I'd like us to build a benchtop glue dispensing robot for the catalogue: three axes, two syringes, and a table that takes the work. The buyers are small electronics shops, college labs and training workshops that still run beads and dots by hand and get a different result each time. They have a bench, a 220 V socket and shop air at 0.7 MPa, and often no spare PC, so it has to be run from its own front. We'd sell about 300 a year. Making it should cost us no more than about €2,500, without the dispensers.

It should cover 300 x 300 mm with 100 mm of height, at 500 mm/s in the plane and 300 mm/s up and down, with 8 kg on the table and 3 kg on the head. Dots should repeat within 0.1 mm. Customers use standard 30 cc Luer lock barrels, 25.15 mm outside, and want to set the two needles anywhere from 55 to 170 mm apart. The air comes from the two timed dispensers we already sell, 206 x 128 x 50 mm each. They stand beside the machine and start when a contact closes across their foot-switch input.

With its plugs in, and everything at the ends of its travel, the machine must stay within 650 wide, 750 deep and 650 high. Leave the dispensers and their hoses out of that. The whole set, dispensers included, must stay under 85 kg for a school bench and draw no more than 350 W. If the power goes or somebody hits the stop, the head mustn't sink into the work. Glue will get spilled, and it has to stay out of the drives. People will lean a hand on the case or thump the stop button, so allow 100 N for that.

## Design

**What the brief asks of each axis**

1. Ramps. The brief gives speeds but no acceleration, so I choose 3 m/s² in the plane, which reaches 500 mm/s in 42 mm. I estimate the bare table at 2.3 kg and the head at 4.8 kg.
   - Y: (8 + 2.3) kg x 3 = 31 N.
   - X: (3 + 4.8) kg x 3 = 23 N.
   - Z: slide, syringes and payload weigh about 43 N.

**Moving the work or moving the bridge**

2. The table runs fore and aft under a fixed bridge, and the head crosses the bridge. A travelling bridge would move about 13 kg of structure plus the 7.8 kg head: 21 x 3 = 63 N, twice the table's load, with a drive on each side to keep it square. The moving table costs depth: 300 of travel plus its own 222. That still fits the bench limit.

3. Toothed belts drive all three axes. A 10 mm lead screw would need 3,000 rpm for 500 mm/s, where a stepper has little torque left. A 20-tooth, 3 mm pitch pulley moves 60 mm a turn and needs 500 rpm. The 0.1 mm target does not justify screws and servos, and the cost target speaks against them.

**One drive section, used three times**

4. Each motor bolts to the back of a plate, the belt runs in a channel whose floor is 7 mm ahead of the motor's face, and the carriage passes 28 mm above the motor's face. Idlers, pins, tensioners, clamps and flags are therefore identical: three per machine, 900 a year, which serves the cost.

5. Belt tension is limited by the motor shafts. Two runs at 40 N put 80 N on the Y shaft at rest, 17 mm from its flange. X gets 30 N a run and Z 25 N. When the table stops near the motor, almost all the force comes off the short run, so Y must stay below 40 N and X below 30 N. The ramps above do, with 9 and 7 N left for friction.

| Axis | Needed | Motor at speed | Motor holding |
|---|---|---|---|
| Y | 31 N | 105 N | 195 N |
| X | 23 N | 70 N | 130 N |
| Z | 47 N | 60 N | 94 N |

   Z is taken at the top of the stroke: 43 N, less 5 N from a spring, plus 9 N for a 2 m/s² ramp.

**Keeping the head up**

6. A spring-applied brake on the Z motor's rear shaft holds 0.75 N m / 9.55 mm = 78 N against 43 N. An extension spring pulls about 5 N at the top, 11 N in the middle and 17 N at the bottom, against 13 N of slide and syringes. The motor then holds 8 N at most in normal work, and its magnetic lag stays small.

7. The needle tips run from 1 to 101 mm above the table. The lower buffer meets the slide 0.5 mm past the stroke, 0.5 mm before the needles would touch the table; a hard push may squeeze it that far.

**A stiff path from table to needle**

8. The base is a 12 mm steel plate: 454 x 592 x 12 mm weighs 25 kg. A 20 mm plate would weigh 42 kg and take the set to 90 kg. Five seats and seven dowel holes are milled in one set-up, and set the bridge square to the Y bed.

9. The beam is 98 mm high and sags about 0.001 mm under the 7.8 kg head. The head hangs ahead of it and twists it as well, which moves the needles more and is to be tested. The columns are 15 mm thick and bend across their thin side: 23 N / (2 x 12 x 69,000 x 28,000 / 275³) = 0.01 mm. Their cable ports add to that.

10. Two 15 mm rails carry the table, two 12 mm rails the head and one 15 mm rail the slide. On X, 30 N at the needles, about 140 mm ahead of rails 72 mm apart, makes a 58 N couple. Such blocks carry kilonewtons.

**Two needles at any spacing**

11. The syringe holders slide on two 6 mm rods and then clamp to a 46 x 6 mm back plate. The rods alone, 222 mm between their end blocks, could sag up to 0.3 mm under 30 N at mid-span. Spacing runs from 48 mm, where the caps touch, to 191 mm.

**Glue, hands and the opening in the deck**

12. The table's neck passes through an 86 mm wide opening in the deck. A fixed strip 116 mm wide covers it, and the saddle's wings pass 3 mm under the strip's edges. A folded rib stands on each side of the opening. Under 100 N at mid-span one rib alone sees 100 x 475 / 4 x 13.7 / 2,040 = 80 MPa.

13. The screen, start and stop buttons sit on a sloped console, so no PC is needed.

**Making 300 a year**

- Covers: 1.5 mm steel, laser-cut, folded and powder coated. There is no tooling to pay off. The shapes stay flat or singly curved, with welded caps where a corner must close.
- Bed, beam, carriages, columns and table: milled 6061, with most features reached from one or two sides. Castings would need patterns and still need the same faces milled.
- Idler pins, deck posts and spring posts: turned free-cutting steel. Column blocks and bed supports: milled steel, the supports laser-cut first.
- Bought: motors, brake, belts, pulleys, guides, bearings, drivers, 24 V supply, relay, screen, buttons, cable chain and screws.

**Cables and hoses**

- X and Z cables climb under the right column's cover. The Z cables go on through a chain behind the beam and a duct in the back of the Z plate.
- Two 4 mm air tubes hang free from the syringe caps to the dispensers.
- The stop button drops a relay that cuts the drivers and the brake's coil.

**Assembly and service**

1. Screw feet, supports, column blocks and posts to the base plate.
2. Fit the Y bed with its drive, then rails and carriage.
3. Fit supply, drivers, board, rear panel and console.
4. Stack left column, beam and right column on their dowels, and fit the beam's bottom cover and front band.
5. Lay the harness while the base is open, then lower the deck.
6. Fit saddle, strip and table, then the Z axis, the other covers and the hood.
7. Mount crossbar, holders and syringes.

A hatch in the right side opens on the drivers, the Y guides and the Y belt's jack screw. Holes through the Z plate let a key reach the X belt's clamp.

**Check against the brief**

- 300 x 300 x 100 mm travel: met. The table is only 272 x 222 mm, so larger work overhangs it. With the needles 62 mm apart, both reach a common width of 238 mm; at 170 mm apart, 130 mm.
- 500 and 300 mm/s: met on motor speed and force at the ramps above; to be tested with full loads.
- 8 kg on the table: met on drive force; sag with the load on one corner to be tested.
- 3 kg on the head: met on drive and brake force. The 10 mm slide alone lets the needle down 30 x 77² x 137 / (69,000 x 4,670) = 0.08 mm at that load, and the crossbar's bracket and the beam's twist add to it; the total is to be tested.
- 0.1 mm repeat: to be tested. The axes run without encoders, so a lost step shows only at the next homing.
- 30 cc barrels: met, in a 25.4 mm bore. Spacing: met, 48 to 191 mm.
- Dispensers: met, one isolated contact for each. Mains and air: met, the supply takes 220 V, the dispensers 0.7 MPa and the air fitting 1 MPa.
- Bench space: to be checked with the guard. Without it, 546 mm wide with the crossbar at both ends of travel, 640 deep to the end of the mains plug, 575 high.
- Mass: to be checked with the guard. Without it, 73.4 kg with both dispensers, which leaves 11.6 kg.
- 350 W: met by estimate. (9 + 0.8) A x 24 V = 235 W, about 275 W from the mains, plus 20 W for the dispensers. The guard's lock must live on the 55 W left.
- Head stays up: met on brake force once the brake has closed, 78 N against 43 N; not shown for a stop on the way down. From 300 mm/s the closed brake needs 4.4 kg x 0.3² / (2 x 35 N) = 6 mm, and the drop while the brake closes, which is to be tested, adds to that. The relay now cuts driver and brake together; the Z driver must instead stop and hold the slide until the brake has closed, also when the power goes.
- Run without a PC: met in the hardware, with screen, buttons and program memory; the software is to be tested.
- Spilled glue: missed. The deck's opening has no rim, so a puddle can run under the strip onto the Y drive; a barrier must still be worked out in the 2 mm below the saddle's wings, and tested.
- 100 N hand: to be tested.
- €2,500: not costed. Belts, open-loop motors, shared drive pieces and covers without tooling serve it.

Two hazards I don't accept, so guarding is missed: the slots beside the beam's front band are 16.5 and 18 mm high and admit a finger, and the table moves unguarded. The machine must not be released without a guard round all three, within the brief's size, mass and cost, with a switch that keeps the stop relay dropped while its door is open, and a lock that holds the door until table and head have coasted to rest. The model doesn't have this guard. Still to be worked out are its walls and door, for which the brief's size leaves 52 mm on each side, 75 mm above and 110 mm in depth; the way out for the two air tubes, which move with the head; the wiring of switch and lock; and the cost. The time that table and head need to come to rest with full loads must be tested.

A trade-off I accept: the large covers need their cut edges broken 0.3 mm by brushing, which has to be inspected.

design.py (build123d, millimetres) builds the pieces and their assembly, and ends with product, the parts list, where each made piece names the folder of its shop programs. Its other words: bodies: what moves as one, the first standing still; joins: how the copies of a body hold; joints: a tree, each at 0 in the pose drawn; stops: copies that meet at the end of a range; couples: gears, screws, belts and cables; springs: their two ends; cables: drawn only; order: each copy with the way it comes from, and how far; show: about six seconds of the product at work; beside: lies by the product; carries: the load of its use; yearly: how many are made in a year; spec: the ratings, loads, sizes and flows of such a product; drives: what moves each axis; tools: tool points with their payload. Part 1 of 4:

FILE: design.py
"""Benchtop glue dispensing gantry, 300 x 300 x 100, with two syringes."""
import math
from functools import cache

from build123d import *


# ---------------------------------------------------------------- sheet metal and holes
SHEET, BEND_R, LEAD_IN = 1.5, 1.5, 0.4
COVER_PLAY = 0.3  # a side, inside a folded and coated cover
BRUSHED_EDGE = 0.3  # on covers that are too large for the tumbler
CLEAR = {3: 3.4, 4: 4.5, 5: 5.5, 6: 6.6, 8: 9}
COUNTERBORE = {3: (6.5, 3.2), 4: (8, 4.4), 5: (10, 5.4), 6: (11, 6.5), 8: (15, 8.5)}
PITCH = {3: 0.5, 4: 0.7, 5: 0.8, 6: 1, 8: 1.25}
CLINCH = {3: (4.2, 6.3, 1.5), 4: (5.4, 7.9, 2)}  # hole, body, height
DOWEL_L, DOWEL_SEAT, DOWEL_SLIP, DOWEL_OUT = 16, 5.98, 6.02, 8  # ISO 2338, 6 m6: pressed into one piece, a slip fit in the other
UP, DOWN, LEFT, RIGHT, FRONT, BACK = (0, 0, 1), (0, 0, -1), (-1, 0, 0), (1, 0, 0), (0, -1, 0), (0, 1, 0)
BOTH = (-1, 1)

# ---------------------------------------------------------------- base
FOOT_H, FOOT_D = 12, 30
PLATE_T, PLATE_HALF, PLATE_FRONT, PLATE_REAR = 12, 227, -75, 517
FLOOR = FOOT_H + PLATE_T
DATUM_Z, DATUM_RIM = FLOOR - 1, 3  # the milled seats of the bed supports and column blocks
SHELL_HALF, SHELL_BOTTOM, DECK_Z, DECK_FRONT, DECK_REAR, SEAM_Y = 229, 13.5, 147, 0.5, 519, 21
OPENING_HALF, OPENING_Y = 43, (76, 456)  # under the strip
RIB_X, RIB_Y, RIB_SECTION, DECK_EARTH = 81, (24, 499), (15, 20), (490, 90)
NOTCH_Y, NOTCH_Z = (384, 478), 130  # behind the columns
FEET = [(s * 190, y) for s in BOTH for y in (-30, 495)]
CONSOLE_SCREWS = [(x, 12) for x in (-218.5, 0, 218.5)]
POSTS, POST_D, POST_H, POST_HOLES, POST_STUD = [(s * 200.5, 27) for s in BOTH], 12, DECK_Z - SHEET - FLOOR, ((6, 13), (4, 11)), 10
REAR_TOP_SCREWS = [(s * 196, 509) for s in BOTH]
REAR_FOOT_SCREWS, REAR_FLANGE = (-130, 0, 130), 17
LUG_X, LUG_Y, LUG_T, LUG_SCREW = (209, SHELL_HALF - SHEET), (-55, 48), 3, (217, 39)
HATCH_AT, HATCH_SIZE, HATCH_WINDOW = (205, 82), (330, 112), (286, 96)  # in the right side
HATCH_SCREWS = [(a * 155, b * 37) for a in BOTH for b in BOTH]

# ---------------------------------------------------------------- console, measured down the slope
SLOPE, LIP_Y, LIP_R = 54, -79, 8
SLOPE_LENGTH = -LIP_Y / math.cos(math.radians(SLOPE))
LIP_TOP = DECK_Z - SLOPE_LENGTH * math.sin(math.radians(SLOPE))
WELD_GAP, OVERLAY_T = 0.1, 0.5
SCREEN_AT, WINDOW = (120.5, -71), (110, 82)
SCREEN_HOLES = [(a * 67, b * 49) for a in BOTH for b in BOTH]
STOP_AT, START_AT, BUTTON_HOLE = (-160, -44), (-160, -91), 22.3  # IEC 60947-5-1 panel hole
LAMPS, LAMP_HOLE = [(41, -67.5 - 15.5 * k) for k in range(3)], 3.2
PANEL = Location(Plane((0, 0, DECK_Z), x_dir=RIGHT, z_dir=(0, -math.sin(math.radians(SLOPE)), math.cos(math.radians(SLOPE)))))

# ---------------------------------------------------------------- the section that all three axes share
# An axis has its own frame: x along the travel, z out of the motor's face.
WEB, CHANNEL_Z, CARRIAGE_Z, CARRIAGE_T, CHANNEL_HALF = 5, 7, 28, 10, 29
BED_T, RAIL_SEAT = 14, 12
MOTOR_SIDE, MOTOR_HOLES, MOTOR_PILOT, MOTOR_FLANGE, SHAFT_D, SHAFT_FLAT = 56.4, 47.14, 38.1, 5, 8, 3.5  # NEMA 23
MOTOR_L = {"X": 56, "Y": 76, "Z": 51}
MOTOR_PLUG, SMALL_PLUG, SOCKET_WALL, SOCKET_DEPTH, SOCKET_L, PLUG_L = (13, 5), (5, 4), 1, 5, 10, 12
BRAKE_D, BRAKE_L, BRAKE_PCD, BRAKE_DISC, BRAKE_SHAFT = 47, 32, 40, (32, 3, 11), 12
TENSION, IDLER_WELL, JACK_RIB, JACK_Z = 1.5, 45, (-26, -22), 10  # the idler shifts this far each way; the others are measured from it
TENSIONER_X, TENSIONER_HALF, TENSIONER_Z = (-20, -14), 9, (7.5, BED_T)
TEETH, BELT_PITCH, PULLEY_R, FLANGE_R = 20, 3, 9.2, 11.5  # HTD 3M
BELT_Z, BELT_W, BELT_T, HUB_Z, HUB_R = 9.5, 15, 1.2, 5, 9
BEARING_ID, BEARING_OD, BEARING_W, BEARING_Z = 5, 11, 5, 12  # 685ZZ
TRACK, IDLER_BORE, IDLER_SEAT, IDLER_WASHER = (BELT_Z - 0.5, BELT_Z + BELT_W + 0.5), 9.6, BEARING_OD - 0.01, 0.5
PIN_ENDS, PIN_FOOT, PIN_COLLAR, PIN_RELIEF, PIN_HOLE = (-7, BEARING_Z + 2 * BEARING_W - 0.1), (12, WEB + 2.2), 6.8, (3.8, 2), 8.5
CLAMP_L, CLAMP_T, CLAMP_Z, CLAMP_SEAT, JAW_T = 30, 8, 8, 33, 4
CLAMP_Y = PULLEY_R + BELT_T
CLAMP_SCREWS = [(s * 10, CLAMP_Y + CLAMP_T / 2) for s in BOTH]
JAW_SCREWS = [(s * 4, CARRIAGE_Z) for s in BOTH]
JAW_GROOVE, JAW_GROOVES = (2, 1.2), [BELT_PITCH * k for k in range(-4, 5)]
SENSOR_EARS, SENSOR_PORT, FLAG_L, FLAG_T, FLAG_LEG, FLAG_REACH = 9.5, 10, 16, 1, 17, 15
FLAG_HOLES = [(s * 4, FLAG_REACH) for s in BOTH]
BUFFER_L, BUFFER_Z, OVERTRAVEL = 10, 33, 3
STOP_T, STOP_W, STOP_SCREW = 10, 16, 4.5
MGN15 = (15, 10, 40, 32, 42, 16, 4, 20, 25, 4)  # rail width, height, pitch; block width, length, top, underside, holes along, across, deep
MGN12 = (12, 8, 25, 27, 34.7, 13, 3, 15, 20, 3.5)

# ---------------------------------------------------------------- Y axis
XY_TRAVEL, XY_SPAN, XY_SENSOR = 300, 186, (-158, -20)  # pulleys 372 apart: belt 804-3M
NEEDLE_Y, TABLE_POSE = 266, -144
Y_AXIS = Location(Plane((0, NEEDLE_Y, 104), x_dir=BACK, z_dir=UP))
BED_HALF, Y_GAUGE, Y_RAIL_L, Y_BLOCKS, Y_CARRIAGE_HALF = (232, 72), 60, 430, 28, (50, 78)
SUPPORTS, SUPPORT_SCREW, SUPPORT_SIZE, SUPPORT_WINDOW = (-131, 0, 131), 41, (20, 110), (70, 36)
SUPPORT_H, SUPPORT_EAR, SUPPORT_EAR_SCREW, WEB_DOWEL = Y_AXIS.position.Z - DATUM_Z, (76, 12), 68, 4.5
Y_BUFFER, Y_BUFFER_AT, STOP_BAR, STOP_BAR_SCREW, STOP_BAR_SINK = 15, (33, 32), (14, 104, 26), 44, 10
Y_STOP = XY_TRAVEL / 2 + OVERTRAVEL + Y_CARRIAGE_HALF[0] + Y_BUFFER + STOP_BAR[0] / 2
SADDLE_Z = Y_AXIS.position.Z + CARRIAGE_Z + CARRIAGE_T
SADDLE_L, NECK_HALF, WING_Z, RISER_X, SADDLE_SINK = 56, 40, (7, 13), (60, 72), 6
SADDLE_SCREWS, SADDLE_DOWELS = [(a * 30, b * 19) for a in BOTH for b in BOTH], [(s * 30, 0) for s in BOTH]
TABLE_SIZE, TABLE_T, TABLE_Z = (272, 222), 8, 180
TABLE_SCREWS = [(a * sum(RISER_X) / 2, b * 19) for a in BOTH for b in BOTH]
TABLE_GRID = [(46 * (i - 2.5), 42.5 * (j - 2)) for i in range(6) for j in range(5)]
TABLE_PAPER, DECK_PAPER, PAPER_T = ((-131, 131), (-80, 109)), ((-234, -59), (80, 343)), 0.3
STRIP_HALF, STRIP_Y, STRIP_H, STRIP_SIDE, STRIP_SCREW = 58, (57, 470), 21, 10, (37, 7)
STRIP_POST, STRIP_POST_SCREW = (100, 10, 17.5), 22
STRIP_POST_Y = [y - s * (SHEET + COVER_PLAY + STRIP_POST[1] / 2) for y, s in zip(STRIP_Y, BOTH)]

# ---------------------------------------------------------------- bridge
COLUMN_X, COLUMN_T, COLUMN_Y, BRIDGE_TOP = 230, 15, 431, 496
COVER_W, COVER_HALF, COVER_R, COVER_SCREWS = 25, 52, 8, (25, 187, 349)
COLUMN_HALF = COVER_HALF - SHEET - COVER_PLAY
BLOCK_SIZE, BLOCK_BOLTS, BLOCK_SINK, BLOCK_DOWELS = (30, 90, 81), (-15, 15), 11, (-37, 37)
COLUMN_BOLTS = [(s * 30, z) for s in BOTH for z in (44, 86)]
COLUMN_DOWELS, HEAD_DOWELS = [(0, 44), (0, 86)], [(0, 412), (0, 452)]
END_BOLTS = [(s * 35, z) for s in BOTH for z in (420, 476)]
CLIP_Z, LOW_PORT, HIGH_PORT, END_PORT = (217, 326), 117, (22, 393), 22  # cable ports
END_T, END_Y, END_Z, END_GROOVE = 10, (383, 481.5), (379.5, 494.5), 2
END_SCREW_X = COLUMN_X - END_T / 2
BAND_Z, BAND_SCREWS, TOP_SCREWS, TOP_LIP = (396, 468), (405, 459), (391, 434.5), 10
BOTTOM_SCREWS = (390, 438)

# ---------------------------------------------------------------- X axis
HEAD_POSE, BEAM_Z = -134, sum(BAND_Z) / 2
X_AXIS = Location(Plane((0, 424, BEAM_Z), x_dir=RIGHT, z_dir=FRONT))
BEAM_HALF, BEAM_FACES = (COLUMN_X - END_T + END_GROOVE, 49), (-9, 16)
BEAM_BOLTS = [(s * 40, z) for s in BOTH for z in (-3, 9.5)]
X_GAUGE, X_RAIL_L, X_BLOCKS = 36, 395, 24
X_SENSOR_SEAT, X_SENSOR_RECESS = 4, (13.5, 7.5)  # sunk into the web, so that the lower guide blocks pass over the sensor
X_CARRIAGE_HALF = (COLUMN_X - END_T - BUFFER_L - OVERTRAVEL - XY_TRAVEL / 2, 51)
BRIDGE_RIB, RIB_SCREW, RIB_DOWEL, CABLE_NOTCH = (90, 13, 10), (38.5, 44), 24, (13, 34.5)  # on the carriage
BRACKET_T, BRACKET_SCREWS, BRACKET_NOTCH, BRACKET_STEP, BRACKET_TAIL = 3, (-50, 50), (8, 20), 27, (-20, -8, 31)
CHAIN_Y, CHAIN_X, LINK_X, GRIP_X, GRIP_L, TIE_SLOTS = 461, 18, 5, 24, 10, [(20, 31), (20, 47)]
LINK_SIZE, LINK_SCREW = (20, 26, 14), 9.5

# ---------------------------------------------------------------- Z axis and hood
Z_TRAVEL, Z_SPAN, Z_POSE, Z_OFFSET = 100, 90, -13, 16  # pulleys 180 apart: belt 420-3M
Z_AXIS = Location(Plane((HEAD_POSE + Z_OFFSET, 376, 453), x_dir=UP, z_dir=FRONT))
HOOD_HALF, HOOD_R, HOOD_Y, HOOD_Z, HOOD_STEP, HOOD_CREASE, HOOD_BEVEL = 47, 6, (320, 376, 429), (332.5, 575), 513, 551, 50
HOOD_SCREWS, HOOD_SCREW_Z = (350, 495), 4
HOOD_TAIL = [(42, 143), (-11, 143), (-HOOD_HALF, 104)]  # round the brake, from the hood's middle and front
FLOOR_SCREWS, FLOOR_SCREW_Z, TONGUE_GAP = (-22, 38), 6, 1
Z_PLATE_HALF, Z_PLATE_SINK = (119, HOOD_HALF - SHEET - COVER_PLAY), 7.5
Z_RAIL, Z_RAIL_L, Z_BLOCKS, Z_SENSOR, Z_CHANNEL = (-8, 38), 196, 22, (52, -22), (-15, 20)
DUCT_X, DUCT_HALF, DUCT_DEPTH, GUARD_X, GUARD_SIZE, GUARD_SCREW = (17, 60), 7, 4.5, 39, (8, 30, 1), 11
SLIDE_X, SLIDE_Y, SLIDE_TAPER = (-184, -46, 37), (-12, 44, 58), 24  # bottom, shoulder, top; edge, tongue, head
Z_OVERTRAVEL = (0.5, 1.5)  # the slide meets its lower buffer before the needles meet the table, and its upper one gives before the angle's foot meets the hood
Z_STOPS = [(x + s * (Z_TRAVEL / 2 + over + BUFFER_L + STOP_T / 2), 53) for x, s, over in zip(SLIDE_X[1:], BOTH, Z_OVERTRAVEL)]
SPRING_TOP, SPRING_LOW, SPRING_Y, SPRING_Z, SPRING_OD, SPRING_WIRE, SPRING_NECK = 97, -61, 40, 45, 11, 1, 6
SPRING_POST_D, SPRING_GROOVE, SPRING_POST_HEAD, SPRING_POST_HOLE = 8, 2, 3, 12
SPRING_L = SPRING_TOP - SPRING_LOW - Z_POSE - SPRING_NECK  # drawn from neck to neck; its hooks reach round both

# ---------------------------------------------------------------- crossbar, about the middle of its rods
CROSSBAR = Pos(HEAD_POSE, 296, 297)
BAR_HALF, BAR_H, BAR_Y, ROD_Z, ROD_D = 123, 46, (10, 16), 16.5, 6
BAR_END, BAR_END_SCREW = (12, 20, 54), 7
BAR_SCREWS = [(a * 14, b * 8.5) for a in BOTH for b in BOTH]
ANGLE_W, ANGLE_NECK, ANGLE_T, ANGLE_Z, ANGLE_FOOT, ANGLE_SCREWS = 56, 28, 6.5, (-41, -21, 17), 8, (-7, 7)
ANGLE_REACH = Z_AXIS.position.Y - CARRIAGE_Z - CARRIAGE_T - CROSSBAR.position.Y - BAR_Y[1]
SLIDER_W, SLIDER_Y, SLIDER_Z, HOLDER_POSE, HOLDER_SCREWS = 31, (-10, 9), (-27, 29), (-46.5, 15.5), (-8, 3)
SLIDER_LIPS, LIP_PLAY, BUSH = (15.5, 17), (0.05, 0.5), (6, 8, 10)  # lower and upper lip, round the crossbar
SEAT = (NEEDLE_Y - CROSSBAR.position.Y, -45)  # where a barrel's cone rests
HOLDER_HALF, SPINE_Y, RING_FRONT, RING_Z, TIP_HALF, TIP_T = 15, (14, 20), -17, (55, 65), 9, 8
BARREL_D, BARREL_BORE, BARREL_H, LUER_D, LUER_SHOULDER = 25.15, 22.6, 94, 10.4, 11.6  # 30 cc barrel with Luer lock
RING_BORE, TIP_BORE, TIP_CONE, TIP_TOP, NEEDLE_L, CAP_TOP, CAP_L = 25.4, 11, 2, 1, 26, 116, 48
GLUE_LEVEL = (31, 62)

# ---------------------------------------------------------------- electrics
SUPPLY_AT, SUPPLY_SIZE, SUPPLY_THREAD = (137.5, 362.5), (115, 215, 30), 3  # its screws may enter no further than its thread
SUPPLY_HOLES = [(a * 25, b * 75) for a in BOTH for b in BOTH]
SHELF_L, SHELF_T, SHELF_SCREWS = 245, 3, [(a * 45, b * 115) for a in BOTH for b in BOTH]
DRIVERS, DRIVER_EARS, DRIVER_H, DRIVER_PLUGS = [(144, y) for y in (90, 145, 200)], 56, 75.5, (-22, 22)
POLES, POLE_H = [5.08 * (k - 2.5) for k in range(6)], 12
RELAY_AT, RELAY_EARS, PANEL_EARTH = (-150, 90), 30, (110, 90)
EARTHS = {name: (95 + 15 * k, 498) for k, name in enumerate(("supply", "rear panel", "inlet", "deck"))}  # one conductor to a screw
FUSES = {"Control fuse": (95, 122), "Drive fuse": (123, 122)}
BOARD_SIZE, BOARD_T, BOARD_LIFT = (150, 100), 1.6, 10
BOARD_HOLES = [(a * 70, b * 45) for a in BOTH for b in BOTH]
PLUG_PITCH = {"PH": 2, "XA": 2.5, "XH": 2.5, "VH": 3.96}  # JST series
# Place, series and poles: only headers with the same pin-out are alike, so no lead goes on where it would do harm
BOARD_PLUGS = {"fan": (54, -42, "XH", 2), "X home": (8, -42, "XH", 3), "Y home": (23, -42, "XH", 3), "Z home": (38, -42, "XH", 3),
               "X drive": (-14, -42, "XH", 4), "Y drive": (-50, -42, "XH", 4), "Z drive": (-32, -42, "XH", 4), "screen": (-67, -27, "XH", 5),
               "start": (-67, 10, "PH", 2), "PC": (67, -25, "PH", 3), "lamps": (-67, -7, "PH", 4),
               "trigger 1": (67, 3, "XA", 2), "trigger 2": (67, 22, "XA", 2), "brake": (48, 42, "XA", 3), "supply": (-50, 42, "VH", 2), "relay": (-68, 24, "VH", 3)}
BOARD = Pos(-140, 235, FLOOR + BOARD_LIFT) * Rot(0, 0, 90)
INLET_AT, INLET_CUT, INLET_EARS = (165, 90), (28, 48), 20  # IEC 60320 C14 module
FAN_AT, FAN_T, FAN_HOLES = (-165, 85), 15, [(a * 25, b * 25) for a in BOTH for b in BOTH]
SERIAL_AT, SERIAL_EARS, TRIGGERS = (-100, 55), 12.5, [(-112, 90), (-88, 90)]  # DE-9, GX12
VENT_W, VENT_PITCH, INTAKE_AT = 4, 7, (20, 65)

# ---------------------------------------------------------------- dispensers
DISPENSER_AT, DISPENSER_SIZE, DISPENSER_FOOT = (-429, 277), (206, 128, 50), 2
DISPENSER_H = DISPENSER_SIZE[2] + DISPENSER_FOOT
TRAY_X, TRAY_Y = (-582, -299), (275, 410)
AIR_INLET_X, TRIGGER_X, MAINS_X, FITTING_AT, FITTING_PORT = -70, -10, 63, (-519, 510, 7), 6.5
DISPENSER_MID, OUTLET_AT, TIMER_X, MODE_X = DISPENSER_FOOT + DISPENSER_SIZE[2] / 2, (33, 17), -37, -59


# ================================================================ features
def facing(way, points):
    """Seats at the points, whose z looks out of the metal."""
    return [Location(Plane(p, z_dir=way)) for p in points]


def level(z, points, at=(0, 0)):
    return [(at[0] + x, at[1] + y, z) for x, y in points]


def block(x, y, z, mode=Mode.ADD):
    (x0, x1), (y0, y1), (z0, z1) = (sorted(v) if isinstance(v, tuple) else (-v, v) for v in (x, y, z))
    with Locations((x0, y0, z0)):
        Box(x1 - x0, y1 - y0, z1 - z0, align=Align.MIN, mode=mode)


def boss(seats, d, height):
    with Locations(*seats):
        Cylinder(d / 2, height, align=(Align.CENTER, Align.CENTER, Align.MIN))


def holes(seats, d, depth):
    with Locations(*seats):
        Cylinder(d / 2, depth, align=(Align.CENTER, Align.CENTER, Align.MAX), mode=Mode.SUBTRACT)


def bored(seats, d, depth, lead_in=LEAD_IN):
    """A bore with a lead-in at its mouth."""
    holes(seats, d, depth)
    with Locations(*seats):
        Cone(d / 2 - lead_in, d / 2 + lead_in, 2 * lead_in, align=(Align.CENTER, Align.CENTER, Align.MAX), mode=Mode.SUBTRACT)


def counterbored(seats, m, depth, sink=None):
    holes(seats, CLEAR[m], depth)
    holes(seats, COUNTERBORE[m][0], sink or COUNTERBORE[m][1])


def countersunk(seats, m, depth):
    """For ISO 10642 heads."""
    holes(seats, CLEAR[m], depth)
    with Locations(*seats):
        Cone(0.12 * m, 1.12 * m, m, align=(Align.CENTER, Align.CENTER, Align.MAX), mode=Mode.SUBTRACT)


def dowel_holes(way, points, depth):
    """A round hole, which places the piece, and a short slot toward it, which only turns it."""
    first, second = map(Vector, points)
    bored(facing(way, [first]), DOWEL_SLIP, depth)
    with BuildSketch(Plane(second, x_dir=first - second, z_dir=way)) as slot:
        SlotCenterToCenter(2, DOWEL_SLIP)
    extrude(slot.sketch, amount=-depth, mode=Mode.SUBTRACT)


def pocket(x, y, z, radius):
    (x0, x1), (y0, y1) = sorted(x), sorted(y)
    with BuildSketch(Plane.XY.offset(z[0])) as shape:
        with Locations(((x0 + x1) / 2, (y0 + y1) / 2)):
            RectangleRounded(x1 - x0, y1 - y0, radius)
    extrude(shape.sketch, amount=z[1] - z[0], mode=Mode.SUBTRACT)


def outline(points, plane=Plane.XY):
    """A polygon; a third number rounds that corner."""
    with BuildSketch(plane) as shape:
        Polygon(*[p[:2] for p in points], align=None)
        for p in (p for p in points if len(p) > 2):
            fillet(shape.vertices().sort_by_distance((*p[:2], 0))[0], p[2])
    return shape.sketch


def prism(points, plane, start, end, mode=Mode.ADD):
    extrude(outline(points, plane.offset(start)), amount=end - start, dir=plane.z_dir, mode=mode)


def folded(path, radius=BEND_R, t=SHEET):
    """The section of a folded sheet whose outer face follows path, turning left."""
    ways = [(Vector(b) - Vector(a)).normalized() for a, b in zip(path, path[1:])]
    normals = [Vector(-w.Y, w.X) for w in ways]
    mitres = [normals[0], *((a + b) / (1 + a.dot(b)) for a, b in zip(normals, normals[1:])), normals[-1]]
    inner = [(x + m.X * t, y + m.Y * t) for (x, y), m in zip(path, mitres)]
    rounded = lambda line, r: [line[0], *((*p, r) for p in line[1:-1]), line[-1]]
    return rounded(path, radius + t) + rounded(inner, radius)[::-1]


def break_cut_edges(part, free=lambda edge: True):
    """Breaks a cover's free cut edges on both faces; round holes lie under heads and nuts. The brush leaves a small round, drawn as a chamfer."""
    normals = {}
    for face in part.faces():
        for edge in face.edges():
            normals.setdefault(edge, []).append(face.normal_at(edge @ 0.5))
    cut = [edge for edge, (a, *b) in normals.items() if b and a.dot(b[0]) < 0.5 and not edge.is_closed and abs(edge.length - SHEET) > 0.01]
    chamfer([edge for edge in cut if free(edge)], BRUSHED_EDGE)


def outside_the_seam(half, bottom):
    """The free edges of a wrap that has a panel welded into its top: all but the inner top edge, which lies in the weld."""
    return lambda edge: any(abs(v.X) > half - 0.1 or v.Y < 0.1 or v.Z < bottom + 0.1 for v in edge.vertices())


def turned(profile):
    revolve(outline(profile, Plane.XZ), Axis.Z)


def bevel_wrap(half, radius, crease, angle, top):
    """Trims the front wall and both round corners of a wrap to a plane that rises rearward from the crease."""
    block(half - radius, (-1, radius), (crease, top + 1), Mode.SUBTRACT)
    for s in BOTH:
        sections = []
        for turn in (math.radians(15 * k) for k in range(7)):
            z = crease + radius * (1 - math.cos(turn)) * math.tan(math.radians(angle))
            corner = lambda r, h: (s * (half - radius + r * math.sin(turn)), radius - r * math.cos(turn), h)
            sections.append(Face(Wire.make_polygon([corner(radius - 3, z), corner(radius + 1, z), corner(radius + 1, top + 1), corner(radius - 3, top + 1)])))
        loft(sections, mode=Mode.SUBTRACT)


def motor_holes(span):
    return [(span + a * MOTOR_HOLES / 2, b * MOTOR_HOLES / 2) for a in BOTH for b in BOTH]


def drive_channel(span, half, edges, top):
    """The belt's channel, with the motor's pilot and threads at one end; at the other the idler pin's slot, and a rib for the jack screw."""
    outside, inside = (x - span for x in JACK_RIB)
    pocket((inside, half + 10), edges, (CHANNEL_Z, top), 5.5)
    pocket((inside, IDLER_WELL - span), edges, (WEB, CHANNEL_Z), 5.5)
    pocket((-half - 10, outside), (-TENSIONER_HALF, TENSIONER_HALF), (WEB, top), 3.5)
    holes(facing(LEFT, [(outside, 0, JACK_Z)]), CLEAR[4], inside - outside)
    bored(facing(DOWN, [(span, 0, 0)]), MOTOR_PILOT + 0.1, top)
    holes(level(top, motor_holes(span)), 4, top)
    with BuildSketch() as slot:
        with Locations((-span, 0)):
            SlotCenterToCenter(2 * TENSION, CLEAR[5])
    extrude(slot.sketch, amount=WEB, mode=Mode.SUBTRACT)


def sensor_holes(at):
    return [(at[0] + s * SENSOR_EARS, at[1]) for s in BOTH]


def rail_holes(guide, length, centres):
    count = int((length - 10) // guide[2]) + 1
    return [(x + (k - (count - 1) / 2) * guide[2], y) for x, y in centres for k in range(count)]


def block_holes(guide, centres):
    return [(x + a * guide[7] / 2, y + b * guide[8] / 2) for x, y in centres for a in BOTH for b in BOTH]


def stop_holes(centres):
    return [(x, y + s * STOP_SCREW) for x, y in centres for s in BOTH]


def carriage_features(guide, centres, flag_at, end):
    """On a plate from z = 0: the guide blocks' screws, the flag's holes, and the belt clamp's seat, which runs out at the end so that the plate slides off the clamp."""
    counterbored(facing(UP, level(CARRIAGE_T, block_holes(guide, centres))), 3, CARRIAGE_T)
    pocket((-CLAMP_L / 2 - 1.5, end + 5), (1, CLAMP_Y + CLAMP_T + 1.5), (0, CLAMP_SEAT - CARRIAGE_Z), 3.5)
    countersunk(facing(UP, level(CARRIAGE_T, CLAMP_SCREWS)), 4, CARRIAGE_T)
    holes(facing(UP, level(CARRIAGE_T, FLAG_HOLES, flag_at)), 3, CARRIAGE_T)


Y_RAILS, X_RAILS = ([(0, s * gauge) for s in BOTH] for gauge in (Y_GAUGE, X_GAUGE))
Y_BLOCK_AT, X_BLOCK_AT = ([(s * along, y) for _, y in rails for s in BOTH] for along, rails in ((Y_BLOCKS, Y_RAILS), (X_BLOCKS, X_RAILS)))
Z_BLOCK_AT = [(Z_RAIL[0] + s * Z_BLOCKS, Z_RAIL[1]) for s in BOTH]
BED_SCREWS = [(x, s * SUPPORT_SCREW) for x in SUPPORTS for s in BOTH]
RIB_SCREWS, RIB_DOWELS = [(a * RIB_SCREW[0], b * RIB_SCREW[1]) for a in BOTH for b in BOTH], [(RIB_DOWEL, s * RIB_SCREW[1]) for s in BOTH]
Z_PLATE_SCREWS, Z_DOWELS, KEY_HOLES = ([(BEAM_Z - Z_AXIS.position.Z + y, Z_OFFSET - x) for x, y in points] for points in (RIB_SCREWS, RIB_DOWELS, CLAMP_SCREWS))
GUARD_SCREWS = [(GUARD_X, Z_OFFSET + s * GUARD_SCREW) for s in BOTH]
STOP_BAR_SCREWS = [(a * Y_STOP, b * STOP_BAR_SCREW) for a in BOTH for b in BOTH]
BED_DOWELS = [(x, 0) for x in SUPPORTS[::2]]
Z_FLAG_AT = (Z_SENSOR[0] - Z_TRAVEL / 2 - FLAG_L / 2, Z_SENSOR[1])
BLOCK_X = COLUMN_X - BLOCK_SIZE[0] / 2
BLOCK_SCREWS = [(s * BLOCK_X, COLUMN_Y + y) for s in BOTH for y in BLOCK_BOLTS]
SUPPORT_SCREWS = [(s * SUPPORT_EAR_SCREW, NEEDLE_Y + y) for y in SUPPORTS for s in BOTH]
BASE_DOWELS = [(0, NEEDLE_Y + y) for y in SUPPORTS] + [(s * BLOCK_X, COLUMN_Y + y) for s in BOTH for y in BLOCK_DOWELS]
LUG_SCREWS = [(s * LUG_SCREW[0], LUG_SCREW[1]) for s in BOTH]
JACK_Y = X_AXIS.position.Y - JACK_Z
BRAKE_SCREWS = [(BRAKE_PCD / 2 * math.cos(turn), BRAKE_PCD / 2 * math.sin(turn)) for turn in map(math.radians, (90, 210, 330))]
DRIVER_SCREWS = [(x + s * DRIVER_EARS, y) for x, y in DRIVERS for s in BOTH]
RELAY_SCREWS = [(RELAY_AT[0] + s * RELAY_EARS, RELAY_AT[1]) for s in BOTH]
STANDOFFS = [tuple((BOARD * Pos(x, y)).position)[:2] for x, y in BOARD_HOLES]
DECK_SCREWS = CONSOLE_SCREWS + POSTS + REAR_TOP_SCREWS
STRIP_POST_SCREWS = [(s * STRIP_POST_SCREW, y) for s in BOTH for y in STRIP_POST_Y]
SLIDE_SCREWS = [(SLIDE_X[0] + ANGLE_FOOT / 2, Z_OFFSET + y) for y in ANGLE_SCREWS]


# ================================================================ base
@cache
def make_base_plate():
    """Carries everything. Its five seats and their dowel holes are cut in one set-up, and set X square and level to Y."""
    top, datum = lambda points, at=(0, 0): facing(UP, level(PLATE_T, points, at)), DATUM_Z - FOOT_H
    around = lambda middle, half: (middle - half - DATUM_RIM, middle + half + DATUM_RIM)
    with BuildPart() as p:
        prism([(-PLATE_HALF, PLATE_FRONT, 8), (PLATE_HALF, PLATE_FRONT, 8), (PLATE_HALF, PLATE_REAR, 2), (-PLATE_HALF, PLATE_REAR, 2)], Plane.XY, 0, PLATE_T)
        for y in SUPPORTS:
            pocket(around(0, SUPPORT_EAR[0]), around(NEEDLE_Y + y, SUPPORT_SIZE[0] / 2), (datum, PLATE_T), 5.5)
        for s in BOTH:
            pocket(around(s * BLOCK_X, BLOCK_SIZE[0] / 2), around(COLUMN_Y, BLOCK_SIZE[1] / 2), (datum, PLATE_T), 5.5)
        bored(level(datum, BASE_DOWELS), DOWEL_SEAT, DOWEL_L - DOWEL_OUT + 1)
        holes(top(FEET + BLOCK_SCREWS), 8, PLATE_T)
        holes(top(SUPPORT_SCREWS + POSTS), 6, PLATE_T)
        holes(top(SUPPLY_HOLES, SUPPLY_AT), 10, PLATE_T)
        holes(top(LUG_SCREWS + DRIVER_SCREWS + RELAY_SCREWS + list(EARTHS.values())) + top(SHELF_SCREWS, SUPPLY_AT), 4, PLATE_T)
        holes(top(STANDOFFS), 3, PLATE_T)
        holes(facing(BACK, [(x, PLATE_REAR, PLATE_T / 2) for x in REAR_FOOT_SCREWS]), 4, 11)
    return p.part


def support_blank(stock=0):
    """A bed support's outline and window, with so much stock on its foot and its top."""
    (t, width), (ear, ear_t) = SUPPORT_SIZE, SUPPORT_EAR
    right = [(ear, -stock), (ear, ear_t), (width / 2, ear_t, 6.5), (width / 2, SUPPORT_H + stock)]
    with BuildPart() as p:
        prism(right + [(-x, *rest) for x, *rest in right[::-1]], Plane.XZ, -t / 2, t / 2)
        with BuildSketch(Plane.XZ):
            with Locations((0, SUPPORT_H / 2)):
                RectangleRounded(*SUPPORT_WINDOW, 10)
        extrude(amount=t, both=True, mode=Mode.SUBTRACT)
    return p.part


@cache
def make_bed_support():
    """Its two dowels stand in line, and carry the base plate's datum up to the bed."""
    with BuildPart() as p:
        add(support_blank())
        holes([(s * SUPPORT_EAR_SCREW, 0, SUPPORT_EAR[1]) for s in BOTH], CLEAR[6], SUPPORT_EAR[1])
        holes([(s * SUPPORT_SCREW, 0, SUPPORT_H) for s in BOTH], 6, 18)
        bored([(0, 0, SUPPORT_H)], DOWEL_SEAT, DOWEL_L - WEB_DOWEL + 1)
        bored(facing(DOWN, [(0, 0, 0)]), DOWEL_SLIP, DOWEL_OUT + 2)
    return p.part


@cache
def make_column_block():
    """The column bolts to its +x face."""
    w, l, h = BLOCK_SIZE
    with BuildPart() as p:
        block(w / 2, l / 2, (0, h))
        holes(facing(RIGHT, [(w / 2, y, z - DATUM_Z) for y, z in COLUMN_BOLTS]), 8, w)
        bored(facing(RIGHT, [(w / 2, y, z - DATUM_Z) for y, z in COLUMN_DOWELS]), DOWEL_SEAT, DOWEL_L - DOWEL_OUT + 1)
        counterbored([(0, y, h) for y in BLOCK_BOLTS], 8, h, BLOCK_SINK)
        dowel_holes(DOWN, [(0, y, 0) for y in BLOCK_DOWELS], DOWEL_OUT + 2)
    return p.part


@cache
def make_deck_post():
    with BuildPart() as p:
        boss([(0, 0, 0)], POST_D, POST_H)
        chamfer(p.edges().filter_by(GeomType.CIRCLE), LEAD_IN)
        holes(facing(DOWN, [(0, 0, 0)]), *POST_HOLES[0])
        holes([(0, 0, POST_H)], *POST_HOLES[1])
    return p.part


@cache
def make_deck(brushed=True):
    """Top and both sides of the base; z = 0 is its top."""
    drop, flat = SHELL_BOTTOM - DECK_Z, SHELL_HALF - SHEET - BEND_R
    with BuildPart() as p:
        prism(folded([(SHELL_HALF, drop), (SHELL_HALF, 0), (-SHELL_HALF, 0), (-SHELL_HALF, drop)]), Plane.XZ, -DECK_REAR, -SEAM_Y - 0.4)
        block(flat, (DECK_FRONT, SEAM_Y + 1), (-SHEET, 0))
        prism([(NOTCH_Y[0], drop - 1), (NOTCH_Y[1], drop - 1), (NOTCH_Y[1], NOTCH_Z - DECK_Z, 3), (NOTCH_Y[0], NOTCH_Z - DECK_Z, 3)], Plane.YZ, -SHELL_HALF, SHELL_HALF, Mode.SUBTRACT)
        pocket((-OPENING_HALF, OPENING_HALF), OPENING_Y, (-SHEET, 0), 2)
        holes(level(0, DECK_SCREWS + STRIP_POST_SCREWS) + facing(RIGHT, [(SHELL_HALF, DECK_EARTH[0], DECK_EARTH[1] - DECK_Z)]), CLEAR[4], SHEET)
        with BuildSketch(Plane.YZ.offset(SHELL_HALF)):
            with Locations((HATCH_AT[0], HATCH_AT[1] - DECK_Z)):
                RectangleRounded(*HATCH_WINDOW, 8)
        extrude(amount=-SHEET, mode=Mode.SUBTRACT)
        holes(facing(RIGHT, [(SHELL_HALF, HATCH_AT[0] + y, HATCH_AT[1] + z - DECK_Z) for y, z in HATCH_SCREWS]), CLINCH[4][0], SHEET)
        if brushed:
            break_cut_edges(p.part, lambda edge: not DECK_FRONT + 1 < edge.center().Y < SEAM_Y)  # the tongue's sides lie between the console's cheeks
    return p.part


@cache
def make_hatch(brushed=True):
    """Opens on the drivers, the Y guides and the Y belt's jack screw."""
    with BuildPart() as p:
        with BuildSketch():
            RectangleRounded(*HATCH_SIZE, 4)
        extrude(amount=SHEET)
        holes(level(SHEET, HATCH_SCREWS), CLEAR[4], SHEET)
        if brushed:
            break_cut_edges(p.part)
    return p.part


@cache
def make_deck_rib():
    """Carries a leaning hand along each side of the deck's opening, from the console's flange to the rear panel's."""
    (flange, leg), half = RIB_SECTION, (RIB_Y[1] - RIB_Y[0]) / 2
    with BuildPart() as p:
        prism(folded([(flange, 0), (0, 0), (0, -leg)]), Plane.XZ, -half, half)
    return p.part


@cache
def make_rear_panel(brushed=True):
    """Its outer face looks along +y from y = 0."""
    half, top = SHELL_HALF - SHEET - BEND_R, DECK_Z - SHEET
    face = lambda points, at=(0, 0): facing(BACK, [(at[0] + x, 0, at[1] + z) for x, z in points])
    with BuildPart() as p:
        prism(folded([(0, SHELL_BOTTOM), (0, top), (-REAR_FLANGE, top)]), Plane.YZ, -half, half)
        holes(level(top, REAR_TOP_SCREWS, (0, -PLATE_REAR - SHEET)), CLINCH[4][0], SHEET)
        holes(face([(x, FOOT_H + PLATE_T / 2) for x in REAR_FOOT_SCREWS]) + face(FAN_HOLES, FAN_AT) + face([PANEL_EARTH]), CLEAR[4], SHEET)
        holes(face([(s * INLET_EARS, 0) for s in BOTH], INLET_AT), CLINCH[3][0], SHEET)
        holes(face([(s * SERIAL_EARS, 0) for s in BOTH], SERIAL_AT), CLEAR[3], SHEET)
        holes(face(TRIGGERS + list(FUSES.values())), 12.2, SHEET)
        with BuildSketch(Plane.XZ):
            with Locations(INLET_AT):
                RectangleRounded(INLET_CUT[0] + 0.4, INLET_CUT[1] + 0.4, 1)
            with Locations(SERIAL_AT):
                RectangleRounded(18.4, 10.4, 2)
            for k in range(-3, 4):
                with Locations((FAN_AT[0] + k * VENT_PITCH, FAN_AT[1])):
                    SlotOverall((54, 52, 46, 34)[abs(k)], VENT_W, rotation=90)
            with Locations(INTAKE_AT):
                with GridLocations(VENT_PITCH, 0, 15, 1):
                    SlotOverall(50, VENT_W, rotation=90)
        extrude(amount=SHEET, mode=Mode.SUBTRACT)
        if brushed:
            break_cut_edges(p.part)
    return p.part


@cache
def make_console_skirt(brushed=True):
    """Both cheeks and the lip of the console; y = 0 is the lip's face."""
    depth, rise = SEAM_Y - LIP_Y, math.tan(math.radians(SLOPE))
    with BuildPart() as p:
        prism(folded([(-SHELL_HALF, depth), (-SHELL_HALF, 0), (SHELL_HALF, 0), (SHELL_HALF, depth)], LIP_R - SHEET), Plane.XY, SHELL_BOTTOM, DECK_Z)
        bevel_wrap(SHELL_HALF, LIP_R, LIP_TOP, SLOPE, DECK_Z)
        prism([(LIP_R, LIP_TOP + LIP_R * rise), (-LIP_Y, DECK_Z), (LIP_R, DECK_Z)], Plane.YZ, -SHELL_HALF, SHELL_HALF, Mode.SUBTRACT)
        if brushed:
            break_cut_edges(p.part, outside_the_seam(SHELL_HALF, SHELL_BOTTOM))
    return p.part


@cache
def make_console_lug():
    """Welded inside a cheek, and screwed to the base plate from above."""
    (inner, outer), (front, rear) = LUG_X, LUG_Y
    with BuildPart() as p:
        prism([(inner, front, 3), (outer, front), (outer, SEAM_Y - 1), (outer - 2, SEAM_Y + 1), (outer - 2, rear, 3), (inner, rear, 3)], Plane.XY, 0, LUG_T)
        holes(level(LUG_T, [LUG_SCREW]), CLEAR[4], LUG_T)
    return p.part


@cache
def make_supply_shelf():
    """The supply is screwed to it on the bench, and it to the base plate from above."""
    with BuildPart() as p:
        with BuildSketch():
            RectangleRounded(SUPPLY_SIZE[0], SHELF_L, 4)
        extrude(amount=SHELF_T)
        holes(level(SHELF_T, SUPPLY_HOLES + SHELF_SCREWS), CLEAR[4], SHELF_T)
    return p.part


def console_openings(z, depth):
    holes(level(z, [STOP_AT, START_AT]), BUTTON_HOLE, depth)
    holes(level(z, LAMPS), LAMP_HOLE, depth)
    pocket(*[(c - w / 2, c + w / 2) for c, w in zip(SCREEN_AT, WINDOW)], (z - depth, z), 0.5)


@cache
def make_console_panel():
    """The slope, with a flange under the deck; z = 0 is its face, y = 0 the deck's edge."""
    half, c, s = SHELL_HALF - SHEET - WELD_GAP, math.cos(math.radians(SLOPE)), math.sin(math.radians(SLOPE))
    knee, foot, flange = -SHEET / s, SHEET * c - SLOPE_LENGTH, SEAM_Y
    with BuildPart() as p:
        prism(folded([(knee + flange * c, -flange * s), (knee, 0), (foot, 0)]), Plane.YZ, -half, half)
        fillet(p.edges().filter_by(Axis.Z).group_by(Axis.Y)[0], 12)
        console_openings(0, SHEET)
        holes(level(0, SCREEN_HOLES, SCREEN_AT), CLINCH[3][0], SHEET)
        holes([PANEL.inverse() * Pos(x, y, DECK_Z - SHEET) for x, y in CONSOLE_SCREWS], CLINCH[4][0], SHEET)
    return p.part


@cache
def make_overlay():
    half, foot = SHELL_HALF - 2, 1 - SLOPE_LENGTH
    with BuildPart() as p:
        prism([(-half, foot, 10), (half, foot, 10), (half, -0.5, 1), (-half, -0.5, 1)], Plane.XY, 0, OVERLAY_T)
        console_openings(OVERLAY_T, OVERLAY_T)
    return p.part


@cache
def make_cover_strip(brushed=True):
    """Shields the deck's opening; the saddle passes under its side flanges. z = 0 is the deck."""
    half, corner = (STRIP_Y[1] - STRIP_Y[0]) / 2, SHEET + BEND_R + 0.8
    with BuildPart() as p:
        prism(folded([(STRIP_HALF, STRIP_H - STRIP_SIDE), (STRIP_HALF, STRIP_H), (-STRIP_HALF, STRIP_H), (-STRIP_HALF, STRIP_H - STRIP_SIDE)]), Plane.XZ, corner - half, half - corner)
        prism(folded([(half, 0.5), (half, STRIP_H), (-half, STRIP_H), (-half, 0.5)]), Plane.YZ, corner - STRIP_HALF, STRIP_HALF - corner)
        holes(facing(BACK, [(s * STRIP_SCREW[0], half, STRIP_SCREW[1]) for s in BOTH]), CLEAR[4], 2 * half)
        if brushed:
            break_cut_edges(p.part)
    return p.part


@cache
def make_strip_post():
    l, w, h = STRIP_POST
    with BuildPart() as p:
        block(l / 2, w / 2, (0, h))
        holes(facing(BACK, [(s * STRIP_SCREW[0], w / 2, STRIP_SCREW[1]) for s in BOTH]), 4, w)
        holes([(s * STRIP_POST_SCREW, 0, h) for s in BOTH], 4, h)
    return p.part


# ================================================================ Y axis
@cache
def make_y_bed():
    """The first rail lies against the shoulder inside it."""
    with BuildPart() as p:
        block(*BED_HALF, (0, BED_T))
        block(BED_HALF[0], (Y_GAUGE - MGN15[0] / 2, BED_HALF[1]), (RAIL_SEAT, BED_T), Mode.SUBTRACT)
        block(BED_HALF[0], (MGN15[0] / 2 - Y_GAUGE + 0.3, -BED_HALF[1]), (RAIL_SEAT, BED_T), Mode.SUBTRACT)  # the second rail is set by gauge
        drive_channel(XY_SPAN, BED_HALF[0], (-CHANNEL_HALF, CHANNEL_HALF), BED_T)
        dowel_holes(DOWN, level(0, BED_DOWELS), CHANNEL_Z)
        holes(level(RAIL_SEAT, rail_holes(MGN15, Y_RAIL_L, Y_RAILS)), 3, 8)
        counterbored(level(BED_T, BED_SCREWS), 6, BED_T)
        holes(level(BED_T, STOP_BAR_SCREWS), 5, BED_T)
        holes(level(WEB, sensor_holes(XY_SENSOR)), 3, WEB)
        holes(level(WEB, [XY_SENSOR]), SENSOR_PORT, WEB)
    return p.part


@cache
def make_y_carriage():
    with BuildPart() as p:
        block(*Y_CARRIAGE_HALF, (0, CARRIAGE_T))
        chamfer(p.edges().filter_by(Axis.Z), 2)
        carriage_features(MGN15, Y_BLOCK_AT, (0, XY_SENSOR[1]), Y_CARRIAGE_HALF[0])
        holes(level(CARRIAGE_T, [(y, x) for x, y in SADDLE_SCREWS]), 5, CARRIAGE_T)
        bored(level(CARRIAGE_T, [(y, x) for x, y in SADDLE_DOWELS]), DOWEL_SEAT, CARRIAGE_T)
    return p.part


@cache
def make_y_stop_bar():
    """Spans the channel, with two buffers on its +x face."""
    t, l, h = STOP_BAR
    with BuildPart() as p:
        block(t / 2, l / 2, (BED_T, BED_T + h))
        holes(facing(RIGHT, [(t / 2, s * Y_BUFFER_AT[0], Y_BUFFER_AT[1]) for s in BOTH]), 4, t)
        counterbored([(0, s * STOP_BAR_SCREW, BED_T + h) for s in BOTH], 5, h, STOP_BAR_SINK)
    return p.part


@cache
def make_saddle():
    """A neck through the deck, two wings under the strip, two risers to the table."""
    top = TABLE_Z - SADDLE_Z
    right = [(NECK_HALF, 0), (NECK_HALF, WING_Z[0]), (RISER_X[1], WING_Z[0]), (RISER_X[1], top), (RISER_X[0], top), (RISER_X[0], WING_Z[1])]
    with BuildPart() as p:
        prism(right + [(-x, z) for x, z in right[::-1]], Plane.XZ, -SADDLE_L / 2, SADDLE_L / 2)
        counterbored(level(WING_Z[1], SADDLE_SCREWS), 5, WING_Z[1], SADDLE_SINK)
        dowel_holes(DOWN, level(0, SADDLE_DOWELS), DOWEL_OUT + 2)
        holes(level(top, TABLE_SCREWS), 5, 13)
    return p.part


@cache
def make_table():
    with BuildPart() as p:
        block(TABLE_SIZE[0] / 2, TABLE_SIZE[1] / 2, (0, TABLE_T))
        fillet(p.edges().filter_by(Axis.Z), 1)
        holes(level(TABLE_T, TABLE_GRID), 4, TABLE_T)
        countersunk(level(TABLE_T, TABLE_SCREWS), 5, TABLE_T)
    return p.part


# ================================================================ pieces of all three drives
@cache
def make_idler_pin():
    """M5 stud, foot, collar for the inner rings, seat with M3 in its end."""
    (end, top), (foot, step), (relief, width), seat = PIN_ENDS, PIN_FOOT, PIN_RELIEF, BEARING_ID / 2
    with BuildPart() as p:
        turned([(0, end), (2.5 - LEAD_IN, end), (2.5, end + LEAD_IN), (2.5, WEB - width), (relief / 2, WEB - width), (relief / 2, WEB), (foot / 2, WEB), (foot / 2, step),
                (PIN_COLLAR / 2, step), (PIN_COLLAR / 2, BEARING_Z), (seat, BEARING_Z), (seat, top - LEAD_IN), (seat - LEAD_IN, top), (0, top)])
        holes([(0, 0, top)], 3, PIN_HOLE)
    return p.part


@cache
def make_tensioner():
    """Its eye lies round the idler pin's foot, and the jack screw draws its lug toward the rib."""
    (outer, inner), (tongue, top), half = TENSIONER_X, TENSIONER_Z, TENSIONER_HALF
    with BuildPart() as p:
        prism([(outer, -half), (half, -half, 6), (half, half, 6), (outer, half)], Plane.XY, WEB, tongue)
        block((outer, inner), half, (tongue, top))
        holes([(0, 0, tongue)], PIN_FOOT[0] + 0.2, tongue - WEB)
        holes(facing(LEFT, [(outer, 0, JACK_Z)]), 4, inner - outer)
    return p.part


@cache
def make_belt_clamp():
    """The belt's back lies on its face at y = 0."""
    with BuildPart() as p:
        block(CLAMP_L / 2, (0, CLAMP_T), (CLAMP_Z, CLAMP_SEAT))
        holes(level(CLAMP_SEAT, CLAMP_SCREWS, (0, -CLAMP_Y)), 4, 11)
        holes(facing(FRONT, [(x, 0, z) for x, z in JAW_SCREWS]), 3, CLAMP_T)
    return p.part


@cache
def make_belt_jaw():
    """Rocks on its heel and takes the belt's teeth in its grooves."""
    with BuildPart() as p:
        block(CLAMP_L / 2, (-JAW_T, 0), (CLAMP_Z, CLAMP_SEAT - 0.5))
        block(CLAMP_L / 2, (0, BELT_T), (CLAMP_SEAT - 2.2, CLAMP_SEAT - 0.5))
        with BuildSketch(Plane.XZ):
            with Locations(*[(x, CLAMP_Z) for x in JAW_GROOVES]):
                SlotCenterToCenter(2 * (BELT_Z + BELT_W - CLAMP_Z - 0.5), JAW_GROOVE[0], rotation=90)
        extrude(amount=JAW_GROOVE[1], mode=Mode.SUBTRACT)
        holes(facing(FRONT, [(x, -JAW_T, z) for x, z in JAW_SCREWS]), CLEAR[3], JAW_T)
    return p.part


@cache
def make_flag():
    """Its blade hangs from z = 0 in the plane y = 0."""
    with BuildPart() as p:
        prism(folded([(FLAG_REACH + 4, 0), (-FLAG_T / 2, 0), (-FLAG_T / 2, -FLAG_LEG)], FLAG_T, FLAG_T), Plane.YZ, -FLAG_L / 2, FLAG_L / 2)
        holes(level(0, FLAG_HOLES), CLEAR[3], FLAG_T)
    return p.part


@cache
def make_stop_block():
    with BuildPart() as p:
        block(STOP_T / 2, STOP_W / 2, (BED_T, CARRIAGE_Z + CARRIAGE_T))
        holes(facing(RIGHT, [(STOP_T / 2, 0, BUFFER_Z)]), 4, STOP_T)
        holes(facing(DOWN, level(BED_T, stop_holes([(0, 0)]))), 4, 10)
    return p.part

# ================================================================ bridge
@cache
def make_column():
    """Its inner face is x = 0, and z = 0 the bench."""
    outer = lambda points: facing(RIGHT, [(COLUMN_T, y, z) for y, z in points])
    with BuildPart() as p:
        block((0, COLUMN_T), COLUMN_HALF, (SHELL_BOTTOM, END_Z[1]))
        counterbored(outer(COLUMN_BOLTS), 8, COLUMN_T)
        counterbored(outer(END_BOLTS), 6, COLUMN_T)
        for pair in (COLUMN_DOWELS, HEAD_DOWELS):
            dowel_holes(LEFT, [(0, y, z) for y, z in pair], COLUMN_T)
        holes(outer([(s * (COLUMN_Y - JACK_Y), BEAM_Z) for s in BOTH]), CLEAR[5], COLUMN_T)  # for the key of the X belt's jack screw
        holes(outer([(0, z) for z in CLIP_Z]), 3, COLUMN_T)
        with BuildSketch(Plane.YZ):
            with Locations((0, LOW_PORT), (0, HIGH_PORT[1])):
                SlotCenterToCenter(2 * HIGH_PORT[0], 20)
        extrude(amount=COLUMN_T, mode=Mode.SUBTRACT)
        for s in BOTH:
            holes(facing((0, s, 0), [(COLUMN_T / 2, s * COLUMN_HALF, z) for z in COVER_SCREWS]), 4, 11)
    return p.part


@cache
def make_column_cover(brushed=True):
    half = COVER_HALF
    with BuildPart() as p:
        prism(folded([(0, -half), (COVER_W, -half), (COVER_W, half), (0, half)], COVER_R - SHEET), Plane.XY, SHELL_BOTTOM, END_Z[1])
        holes(facing(BACK, [(COLUMN_T / 2, half, z) for z in COVER_SCREWS]), CLEAR[4], 2 * half)
        if brushed:
            break_cut_edges(p.part, lambda edge: edge.center().Z < END_Z[1] - 1)  # the cap is welded on
    return p.part


@cache
def make_column_cap():
    half = COVER_HALF
    with BuildPart() as p:
        prism([(0, -half), (COVER_W, -half, COVER_R), (COVER_W, half, COVER_R), (0, half)], Plane.XY, 0, SHEET)
    return p.part


@cache
def make_right_end_plate():
    """Takes the beam's end in a groove, on a ledge, and carries the covers' screws. x = 0 lies on the column, y = 0 and z = 0 on the beam's axis."""
    y0, z0 = X_AXIS.position.Y, BEAM_Z
    (front, rear), (low, high), mid = (y - y0 for y in END_Y), (z - z0 for z in END_Z), -END_T / 2
    outer = lambda points: facing(RIGHT, [(0, y, z) for y, z in points])
    with BuildPart() as p:
        prism([(front, low), (rear, low), (rear, high - 2), (rear - 2, high), (front + 2, high), (front, high - 2)], Plane.YZ, -END_T, 0)
        block((-END_T, END_GROOVE - END_T), (-BEAM_FACES[1] - 0.05, -BEAM_FACES[0] + 0.05), (-BEAM_HALF[1], high), Mode.SUBTRACT)
        with BuildSketch(Plane.YZ.offset(-END_T)):  # the mill runs out past the beam's corners
            with Locations((-sum(BEAM_FACES) / 2, 2.5 - BEAM_HALF[1])):
                SlotCenterToCenter(BEAM_FACES[1] - BEAM_FACES[0] + 1, 5)
        extrude(amount=END_GROOVE, mode=Mode.SUBTRACT)
        bored(outer([(COLUMN_Y - y0 + y, z - z0) for y, z in HEAD_DOWELS]), DOWEL_SEAT, END_T)
        holes(outer([(-JACK_Z, 0)]), CLEAR[5], END_T)
        counterbored(outer([(-d, z) for z, d in BEAM_BOLTS]), 5, END_T, 5.2)
        holes(outer([(COLUMN_Y - y0 + y, z - z0) for y, z in END_BOLTS]), 6, END_T)
        holes(outer([(-BUFFER_Z, 0)]), 4, END_T)
        holes(outer([(COLUMN_Y - y0 + HIGH_PORT[0], HIGH_PORT[1] - z0)]), END_PORT, END_T)
        for way, y in ((FRONT, front), (BACK, rear)):
            holes(facing(way, [(mid, y, z - z0) for z in BAND_SCREWS]), 4, 10)
        holes([(mid, y - y0, high) for y in TOP_SCREWS], 4, 10)
        holes(facing(DOWN, [(mid, y - y0, low) for y in BOTTOM_SCREWS]), 4, 10)
    return p.part


@cache
def make_left_end_plate():
    with BuildPart() as p:
        add(make_right_end_plate())
        mirror(about=Plane.YZ, mode=Mode.REPLACE)
    return p.part


@cache
def make_band(brushed=True):
    with BuildPart() as p:
        block(COLUMN_X - 0.3, (-SHEET, 0), (BAND_Z[1] - BAND_Z[0]) / 2)
        holes(facing(BACK, [(s * END_SCREW_X, 0, z - BEAM_Z) for s in BOTH for z in BAND_SCREWS]), CLEAR[4], SHEET)
        if brushed:
            break_cut_edges(p.part)
    return p.part


@cache
def make_top_cover(brushed=True):
    """Lip, top and back of the beam; y = 0 is the end plates' front edge, z = 0 its top."""
    rear, drop = END_Y[1] - END_Y[0] + SHEET, END_Z[0] - BRIDGE_TOP - SHEET
    with BuildPart() as p:
        prism(folded([(rear, drop), (rear, 0), (-SHEET - COVER_PLAY, 0), (-SHEET - COVER_PLAY, -TOP_LIP)]), Plane.YZ, 0.3 - COLUMN_X, COLUMN_X - 0.3)
        holes([(s * END_SCREW_X, y - END_Y[0], 0) for s in BOTH for y in TOP_SCREWS], CLEAR[4], SHEET)
        holes(facing(BACK, [(s * END_SCREW_X, rear, z - BRIDGE_TOP) for s in BOTH for z in BAND_SCREWS]), CLEAR[4], SHEET)
        if brushed:
            break_cut_edges(p.part)
    return p.part


@cache
def make_bottom_cover(brushed=True):
    """Closes the beam from below and is the chain's tray; z = 0 is its top."""
    with BuildPart() as p:
        block(COLUMN_X - 0.3, (-SHEET, END_Y[1] - END_Y[0] - 0.3), (-SHEET, 0))
        holes([(s * END_SCREW_X, y - END_Y[0], 0) for s in BOTH for y in BOTTOM_SCREWS], CLEAR[4], SHEET)
        holes([(CHAIN_X, CHAIN_Y - END_Y[0] + s * LINK_SCREW, 0) for s in BOTH], CLEAR[3], SHEET)
        if brushed:
            break_cut_edges(p.part)
    return p.part


# ================================================================ X axis
X_SEAT = CARRIAGE_Z - MGN12[5]


@cache
def make_beam():
    """The lower rail lies on its shoulder, the upper one is set by gauge."""
    half, (rear, front), edge = BEAM_HALF[0], BEAM_FACES, X_GAUGE + MGN12[0] / 2
    with BuildPart() as p:
        block(*BEAM_HALF, BEAM_FACES)
        block(half, (-edge, edge + 0.3), (X_SEAT, front), Mode.SUBTRACT)
        for s in BOTH:
            pocket((s * (XY_SPAN - 34), s * (half + 10)), (-CHANNEL_HALF - 0.5, CHANNEL_HALF + 0.5), (rear, 0), 7)
            holes(facing((s, 0, 0), [(s * half, y, z) for y, z in BEAM_BOLTS]), 5, 17)
        drive_channel(XY_SPAN, half, (-CHANNEL_HALF, CHANNEL_HALF), X_SEAT)
        holes(level(X_SEAT, rail_holes(MGN12, X_RAIL_L, X_RAILS)), 3, 9)
        pocket(*[(c - w, c + w) for c, w in zip(XY_SENSOR, X_SENSOR_RECESS)], (X_SENSOR_SEAT, WEB), 3.5)
        holes(level(X_SENSOR_SEAT, sensor_holes(XY_SENSOR)), 3, X_SENSOR_SEAT - rear)
        holes(level(X_SENSOR_SEAT, [XY_SENSOR]), SENSOR_PORT, X_SENSOR_SEAT - rear)
    return p.part


@cache
def make_x_carriage():
    """Its two ribs reach through the slots beside the band, and carry the Z plate on two dowels."""
    (l, w, h), edge = BRIDGE_RIB, X_CARRIAGE_HALF[1]
    top = CARRIAGE_T + h
    with BuildPart() as p:
        block(*X_CARRIAGE_HALF, (0, CARRIAGE_T))
        for s in BOTH:
            block(l / 2, (s * edge, s * (edge - w)), (CARRIAGE_T, top))
        pocket((-CABLE_NOTCH[0] / 2, CABLE_NOTCH[0] / 2), (CABLE_NOTCH[1], edge + 5), (0, top), 3.5)
        carriage_features(MGN12, X_BLOCK_AT, (0, XY_SENSOR[1]), X_CARRIAGE_HALF[0])
        holes(level(top, block_holes(MGN12, X_BLOCK_AT)), COUNTERBORE[3][0], h)
        holes(level(top, RIB_SCREWS), 5, top)
        bored(level(top, RIB_DOWELS), DOWEL_SEAT, DOWEL_L - WEB_DOWEL + 1)
        holes(facing(BACK, [(x, edge, CARRIAGE_T / 2) for x in BRACKET_SCREWS]), 3, 9)
    return p.part
